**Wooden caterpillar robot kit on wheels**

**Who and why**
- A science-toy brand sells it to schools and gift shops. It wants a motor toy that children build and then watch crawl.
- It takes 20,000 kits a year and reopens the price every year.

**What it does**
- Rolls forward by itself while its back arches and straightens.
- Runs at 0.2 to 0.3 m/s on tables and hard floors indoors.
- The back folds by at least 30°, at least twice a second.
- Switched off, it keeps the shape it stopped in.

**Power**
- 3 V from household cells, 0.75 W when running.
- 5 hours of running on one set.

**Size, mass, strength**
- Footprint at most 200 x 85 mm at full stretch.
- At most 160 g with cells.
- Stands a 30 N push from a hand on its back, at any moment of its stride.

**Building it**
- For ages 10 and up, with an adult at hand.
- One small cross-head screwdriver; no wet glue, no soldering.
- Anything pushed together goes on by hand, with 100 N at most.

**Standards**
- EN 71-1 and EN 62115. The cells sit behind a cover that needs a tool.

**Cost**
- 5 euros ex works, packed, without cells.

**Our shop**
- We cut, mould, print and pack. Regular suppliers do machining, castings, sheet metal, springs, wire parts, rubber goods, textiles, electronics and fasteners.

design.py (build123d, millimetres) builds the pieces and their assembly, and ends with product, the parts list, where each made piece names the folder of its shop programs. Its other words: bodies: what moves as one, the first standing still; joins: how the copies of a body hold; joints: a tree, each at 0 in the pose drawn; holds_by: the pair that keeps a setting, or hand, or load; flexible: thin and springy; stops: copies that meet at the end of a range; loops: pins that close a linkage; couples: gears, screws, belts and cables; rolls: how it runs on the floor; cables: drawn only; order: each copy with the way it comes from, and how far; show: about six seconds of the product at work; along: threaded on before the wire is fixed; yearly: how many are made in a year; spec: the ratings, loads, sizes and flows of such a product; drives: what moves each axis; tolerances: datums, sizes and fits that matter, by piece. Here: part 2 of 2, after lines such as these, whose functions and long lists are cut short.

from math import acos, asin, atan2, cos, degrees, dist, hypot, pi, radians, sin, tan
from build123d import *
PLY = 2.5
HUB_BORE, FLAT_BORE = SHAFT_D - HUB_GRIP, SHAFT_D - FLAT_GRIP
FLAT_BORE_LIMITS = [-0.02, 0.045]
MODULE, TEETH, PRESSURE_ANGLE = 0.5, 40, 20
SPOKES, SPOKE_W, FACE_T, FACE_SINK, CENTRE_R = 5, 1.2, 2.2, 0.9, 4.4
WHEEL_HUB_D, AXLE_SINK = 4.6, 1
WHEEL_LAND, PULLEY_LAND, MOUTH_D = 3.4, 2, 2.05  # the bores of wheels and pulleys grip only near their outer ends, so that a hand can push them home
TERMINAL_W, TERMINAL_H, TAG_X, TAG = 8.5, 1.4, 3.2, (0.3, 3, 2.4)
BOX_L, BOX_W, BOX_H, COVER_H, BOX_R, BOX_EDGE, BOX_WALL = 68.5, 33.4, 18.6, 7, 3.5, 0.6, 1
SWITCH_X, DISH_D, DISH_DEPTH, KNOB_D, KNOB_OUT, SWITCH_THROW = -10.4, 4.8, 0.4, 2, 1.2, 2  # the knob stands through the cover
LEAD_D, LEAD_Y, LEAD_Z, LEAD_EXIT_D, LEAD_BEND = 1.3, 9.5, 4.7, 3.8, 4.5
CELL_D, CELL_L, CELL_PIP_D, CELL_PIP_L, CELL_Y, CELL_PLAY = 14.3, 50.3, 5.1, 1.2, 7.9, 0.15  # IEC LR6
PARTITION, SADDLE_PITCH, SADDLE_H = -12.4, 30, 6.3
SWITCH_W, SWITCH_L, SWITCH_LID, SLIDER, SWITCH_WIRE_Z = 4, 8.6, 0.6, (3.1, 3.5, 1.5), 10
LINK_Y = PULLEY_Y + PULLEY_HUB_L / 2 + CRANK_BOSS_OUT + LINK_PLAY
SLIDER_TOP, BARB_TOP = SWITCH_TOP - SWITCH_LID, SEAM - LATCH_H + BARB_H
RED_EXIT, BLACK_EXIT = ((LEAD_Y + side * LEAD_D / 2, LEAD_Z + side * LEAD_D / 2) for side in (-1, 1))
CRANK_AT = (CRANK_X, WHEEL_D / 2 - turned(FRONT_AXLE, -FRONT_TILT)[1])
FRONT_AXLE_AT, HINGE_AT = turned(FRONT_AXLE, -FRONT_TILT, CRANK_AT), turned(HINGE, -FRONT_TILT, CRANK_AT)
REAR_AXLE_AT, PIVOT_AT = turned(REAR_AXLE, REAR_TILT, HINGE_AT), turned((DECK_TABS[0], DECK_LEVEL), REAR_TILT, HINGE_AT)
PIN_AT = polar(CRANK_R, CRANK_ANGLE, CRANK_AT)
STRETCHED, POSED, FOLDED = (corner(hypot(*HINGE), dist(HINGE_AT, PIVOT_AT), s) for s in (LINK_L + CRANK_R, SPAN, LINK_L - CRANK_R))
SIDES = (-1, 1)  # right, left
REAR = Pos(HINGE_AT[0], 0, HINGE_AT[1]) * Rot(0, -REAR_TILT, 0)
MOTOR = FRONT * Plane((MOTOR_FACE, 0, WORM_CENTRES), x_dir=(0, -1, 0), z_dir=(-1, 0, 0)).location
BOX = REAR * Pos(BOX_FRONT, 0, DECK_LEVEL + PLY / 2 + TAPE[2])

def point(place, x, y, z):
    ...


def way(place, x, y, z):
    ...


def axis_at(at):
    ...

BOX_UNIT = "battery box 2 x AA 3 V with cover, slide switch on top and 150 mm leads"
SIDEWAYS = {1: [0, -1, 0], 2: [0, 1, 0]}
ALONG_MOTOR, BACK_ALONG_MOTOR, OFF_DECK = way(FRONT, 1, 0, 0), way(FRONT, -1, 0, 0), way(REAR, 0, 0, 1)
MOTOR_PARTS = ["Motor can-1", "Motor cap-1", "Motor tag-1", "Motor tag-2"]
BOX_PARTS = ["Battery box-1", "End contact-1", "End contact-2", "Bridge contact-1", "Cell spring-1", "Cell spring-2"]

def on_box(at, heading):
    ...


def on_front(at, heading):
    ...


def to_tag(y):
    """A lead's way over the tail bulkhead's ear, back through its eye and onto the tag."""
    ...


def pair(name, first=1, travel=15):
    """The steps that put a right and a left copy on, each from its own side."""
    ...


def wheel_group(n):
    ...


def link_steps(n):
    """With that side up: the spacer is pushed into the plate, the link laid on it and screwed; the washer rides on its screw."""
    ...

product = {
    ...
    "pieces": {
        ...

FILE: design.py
        "Bridge contact": {"bought": BOX_UNIT, "material": "steel DC01", "finish": "nickel", "grams": 0.7},
        "Cell spring": {"bought": BOX_UNIT, "material": "spring steel", "finish": "nickel", "grams": 0.13, "flexible": True},
        "Cell": {"bought": "CELL AA", "grams": 23},
        "Foam tape": {"bought": "double-sided foam tape pad 40 x 20 x 1", "material": "foam", "finish": "white foam"},
    },
    "tolerances": {name: {"features": [{"at": [-FLAT_BORE / 2, 0, z], "size": FLAT_BORE_LIMITS}]}  # the core pins are ground to suit at the first trial
                   for name, z in (("Pulley", 0), ("Wheel", -FACE_SINK - AXLE_SINK - WHEEL_LAND / 2))},
    "bodies": {
        # The front frame counts as the body that stands still; on the floor it pitches by 19 degrees as the back arches
        "front frame": ["Front plate-1", "Front plate-2"],
        "worm": ["Motor rotor-1", "Worm-1"],
        "crank": ["Crankshaft-1", "Gear-1", "Pulley-1", "Pulley-2", "Crank screw-1", "Crank screw-2"],
        "front axle": ["Front axle-1", "Pulley-3", "Pulley-4", "Wheel-1", "Wheel-2", "Tyre-1", "Tyre-2"],
        "hinge rod": ["Hinge rod-1", "Collar-1", "Collar-2"],
        "rear frame": ["Rear plate-1", "Rear plate-2", "Deck-1", "Frame screw-5", "Frame screw-6", "Spacer-1", "Spacer-2", "Washer-1", "Washer-2",
                       "Pivot screw-1", "Pivot screw-2", "Foam tape-1", *BOX_PARTS, "Box cover-1", "Cover screw-1", "Cell-1", "Cell-2"],
        "rear axle": ["Rear axle-1", "Collar-3", "Collar-4", "Wheel-3", "Wheel-4", "Tyre-3", "Tyre-4"],
        "right link": ["Link-1"],
        "left link": ["Link-2"],
        "slider": ["Switch slider-1"],
    },
    "joins": [
        ["Worm-1", "Motor rotor-1", "press"], ["Gear-1", "Crankshaft-1", "press"],
        *[[f"Pulley-{n}", "Crankshaft-1" if n < 3 else "Front axle-1", "press"] for n in range(1, 5)],
        *[[f"Wheel-{n}", "Front axle-1" if n < 3 else "Rear axle-1", "press"] for n in range(1, 5)],
        *[[f"Collar-{n}", "Hinge rod-1" if n < 3 else "Rear axle-1", "press"] for n in range(1, 5)],
        *[[f"Tyre-{n}", f"Wheel-{n}", "press"] for n in range(1, 5)],  # stretched over the lugs, and gripping by its beads
        ["Motor can-1", "Nose bulkhead-1", "press"], ["Motor cap-1", "Tail bulkhead-1", "press"],
        *[[f"Spacer-{n}", f"Rear plate-{n}", "press"] for n in (1, 2)],
        ["Box cover-1", "Battery box-1", "snap"],
        ["Foam tape-1", "Deck-1", "glue"], ["Foam tape-1", "Battery box-1", "glue"],  # the tape's own adhesive
    ],
    "joints": [
        {"name": "crank", "type": "hinge", "on": "front frame", "moves": "crank", **axis_at(CRANK_AT)},
        {"name": "worm", "type": "hinge", "on": "front frame", "moves": "worm", "at": point(MOTOR, 0, 0, 0), "axis": ALONG_MOTOR},
        {"name": "front axle", "type": "hinge", "on": "front frame", "moves": "front axle", **axis_at(FRONT_AXLE_AT)},
        {"name": "hinge rod", "type": "hinge", "on": "front frame", "moves": "hinge rod", **axis_at(HINGE_AT)},
        {"name": "body hinge", "type": "hinge", "on": "front frame", "moves": "rear frame", **axis_at(HINGE_AT), "range": [FOLDED - POSED, STRETCHED - POSED]},
        {"name": "rear axle", "type": "hinge", "on": "rear frame", "moves": "rear axle", **axis_at(REAR_AXLE_AT)},
        {"name": "right crank pin", "type": "hinge", "on": "crank", "moves": "right link", "at": [PIN_AT[0], -LINK_Y - PLY / 2, PIN_AT[1]], "axis": [0, 1, 0]},
        {"name": "left crank pin", "type": "hinge", "on": "crank", "moves": "left link", "at": [PIN_AT[0], LINK_Y + PLY / 2, PIN_AT[1]], "axis": [0, 1, 0]},
        {"name": "switch", "type": "slide", "on": "rear frame", "moves": "slider", "at": point(BOX, SWITCH_X, 0, SLIDER_TOP), "axis": [0, 1, 0], "range": [0, SWITCH_THROW],
         "holds_by": ["Switch slider-1", "Battery box-1"]},  # the bought switch's own detent
    ],
    "loops": [{"between": [name, "rear frame"], "at": [PIVOT_AT[0], s * (LINK_Y + PLY / 2), PIVOT_AT[1]], "axis": [0, 1, 0]} for s, name in zip(SIDES, ("right link", "left link"))],
    "stops": [{"joint": "switch", "at": at, "between": ["Switch slider-1", "Battery box-1"]} for at in (0, SWITCH_THROW)],
    "couples": [
        {"follows": "worm", "drive": "crank", "ratio": -TEETH, "between": ["Worm-1", "Gear-1"]},
        {"follows": "front axle", "drive": "crank", "between": ["Pulley-3", "Pulley-1"], "belt": "Belt-1"},
        {"follows": "front axle", "drive": "crank", "between": ["Pulley-4", "Pulley-2"], "belt": "Belt-2"},
    ],
    # 0.76 mN m at 6400 rpm, 2.9 at stall, through the 40:1 worm at 40%: 160 rpm, and 0.25 m/s on the 30 mm wheels.
    # The body asks 7 mN m (root mean square) and 13 at most; against a wall the tyres slip long before the motor stalls.
    "drives": [{"joint": "crank", "by": ["Motor can-1", "Motor rotor-1"], "rated": 0.012, "peak": 0.046, "speed": 960}],
    "rolls": {"along": [1, 0, 0], "wheels": [["front axle", "Tyre-1"], ["front axle", "Tyre-2"], ["rear axle", "Tyre-3"], ["rear axle", "Tyre-4"]], "driven_by": "front axle"},
    # One rail: 3 V from two AA cells in series, 0.25 A running and 0.9 A stalled, on 26 AWG leads.
    # Plus contact - red lead - motor - black lead - slide switch - link wire - minus spring. The switch is the only stop,
    # and alkaline cells limit their own current, so there is no fuse.
    # Box and motor are packed with the leads soldered on: red on the left tag runs it forward.
    "cables": [
        {"d": LEAD_D, "finish": "red plastic", "through": [
            on_box((PARTITION, *RED_EXIT), (1, 0, 0)), on_box((0.5, *RED_EXIT), (1, 0, 0)), on_box((11, RED_EXIT[0], 7), (1, 0, 0.7)),
            on_front((-18.5, 8.5, 57), (0.5, 0, 1)), on_front((2, 8, 69.5), (1, 0, 0)), on_front((25, 8, 58), (1, 0, -1.1)),
            on_front((37.5, 4.5, 39), (0.45, -0.2, -1)), *to_tag(TAG_X)]},
        {"d": LEAD_D, "finish": "black plastic", "through": [
            on_box((SWITCH_X + 1, SWITCH_L / 2, SWITCH_WIRE_Z), (0, 1, 0)), on_box((-BOX_WALL, *BLACK_EXIT), (1, 0, 0)), on_box((10, BLACK_EXIT[0], 10), (1, 0, 1.1)),
            on_front((-24, 10, 57), (0.4, 0, 1)), on_front((0, 10, 69.5), (1, 0, 0)), on_front((22, 9, 60.5), (1, -0.2, -1)),
            on_front((36.5, -1.5, 40), (0.4, -0.3, -1)), *to_tag(-TAG_X)]},
        {"d": 1, "finish": "black plastic", "through": [
            on_box((PARTITION, -CELL_Y, SWITCH_WIRE_Z), (1, 0, 0)), on_box((SWITCH_X + 1, -SWITCH_L / 2, SWITCH_WIRE_Z), (0, 1, 0))]},
    ],
    "order": [
        {"put": ["Front plate-2"]},
        {"group": "motor unit", "steps": [
            {"put": [*MOTOR_PARTS, "Motor rotor-1"]},
            {"put": ["Worm-1"], "from": BACK_ALONG_MOTOR, "travel": 12},  # pressed home by the maker, with the shaft's other end supported
            {"put": ["Nose bulkhead-1"], "from": BACK_ALONG_MOTOR, "travel": 20},
            {"put": ["Tail bulkhead-1"], "from": ALONG_MOTOR, "travel": 10}]},
        {"put": ["@motor unit"], "from": SIDEWAYS[1], "travel": 15},
        {"group": "crankshaft", "steps": [{"put": ["Crankshaft-1"]}, {"put": ["Gear-1"], "from": SIDEWAYS[1], "travel": 32}]},  # pressed home by the maker
        {"put": ["@crankshaft"], "from": SIDEWAYS[1], "travel": 55},
        {"put": ["Front plate-1"], "from": SIDEWAYS[1], "travel": 15},
        {"put": ["Frame screw-1", "Frame screw-2"], "from": SIDEWAYS[1], "travel": 15},
        {"put": ["Frame screw-3", "Frame screw-4"], "from": SIDEWAYS[2], "travel": 15},
        *pair("Pulley"),
        {"put": ["Front axle-1"], "from": SIDEWAYS[1], "travel": 75},
        *pair("Pulley", 3, 20),
        *pair("Belt"),  # stretched over the rims; changed later by undoing one crank screw
        *wheel_group(1), *wheel_group(2),
        {"group": "rear frame", "steps": [
            {"put": ["Deck-1"]},
            *pair("Rear plate"), *pair("Frame screw", 5),
            {"put": ["Rear axle-1"], "from": SIDEWAYS[1], "travel": 70},
            *pair("Collar", 3), *wheel_group(3), *wheel_group(4),
            {"put": ["Foam tape-1"], "from": OFF_DECK, "travel": 25},
            {"put": [*BOX_PARTS, "Switch slider-1"], "from": OFF_DECK, "travel": 25},
            {"put": ["Cell-1", "Cell-2"], "from": OFF_DECK, "travel": 25},
            {"put": ["Box cover-1"], "from": OFF_DECK, "travel": 20},
            {"put": ["Cover screw-1"], "from": way(REAR, -1, 0, 0), "travel": 12}]},
        {"put": ["@rear frame"], "from": [-1, 0, 0], "travel": 40},
        {"put": ["Hinge rod-1"], "from": SIDEWAYS[1], "travel": 70},
        *pair("Collar"), *link_steps(1), *link_steps(2),
    ],
    "show": [{"move": {"switch": SWITCH_THROW}, "seconds": 0.4}, {"move": {"crank": 1080}, "seconds": 5.2, "steady": True}, {"move": {"switch": 0}, "seconds": 0.4}],
    "spec": {"grams": 121,
             "size": [175, 74, 94], "volts": 3, "watts": 0.75,
             "work": [{"drive": "crank", "by": "motor", "out": "body hinge", "travel": 36, "newtons": 20, "rated": 12}]},  # N mm: it lifts only its own weight
}
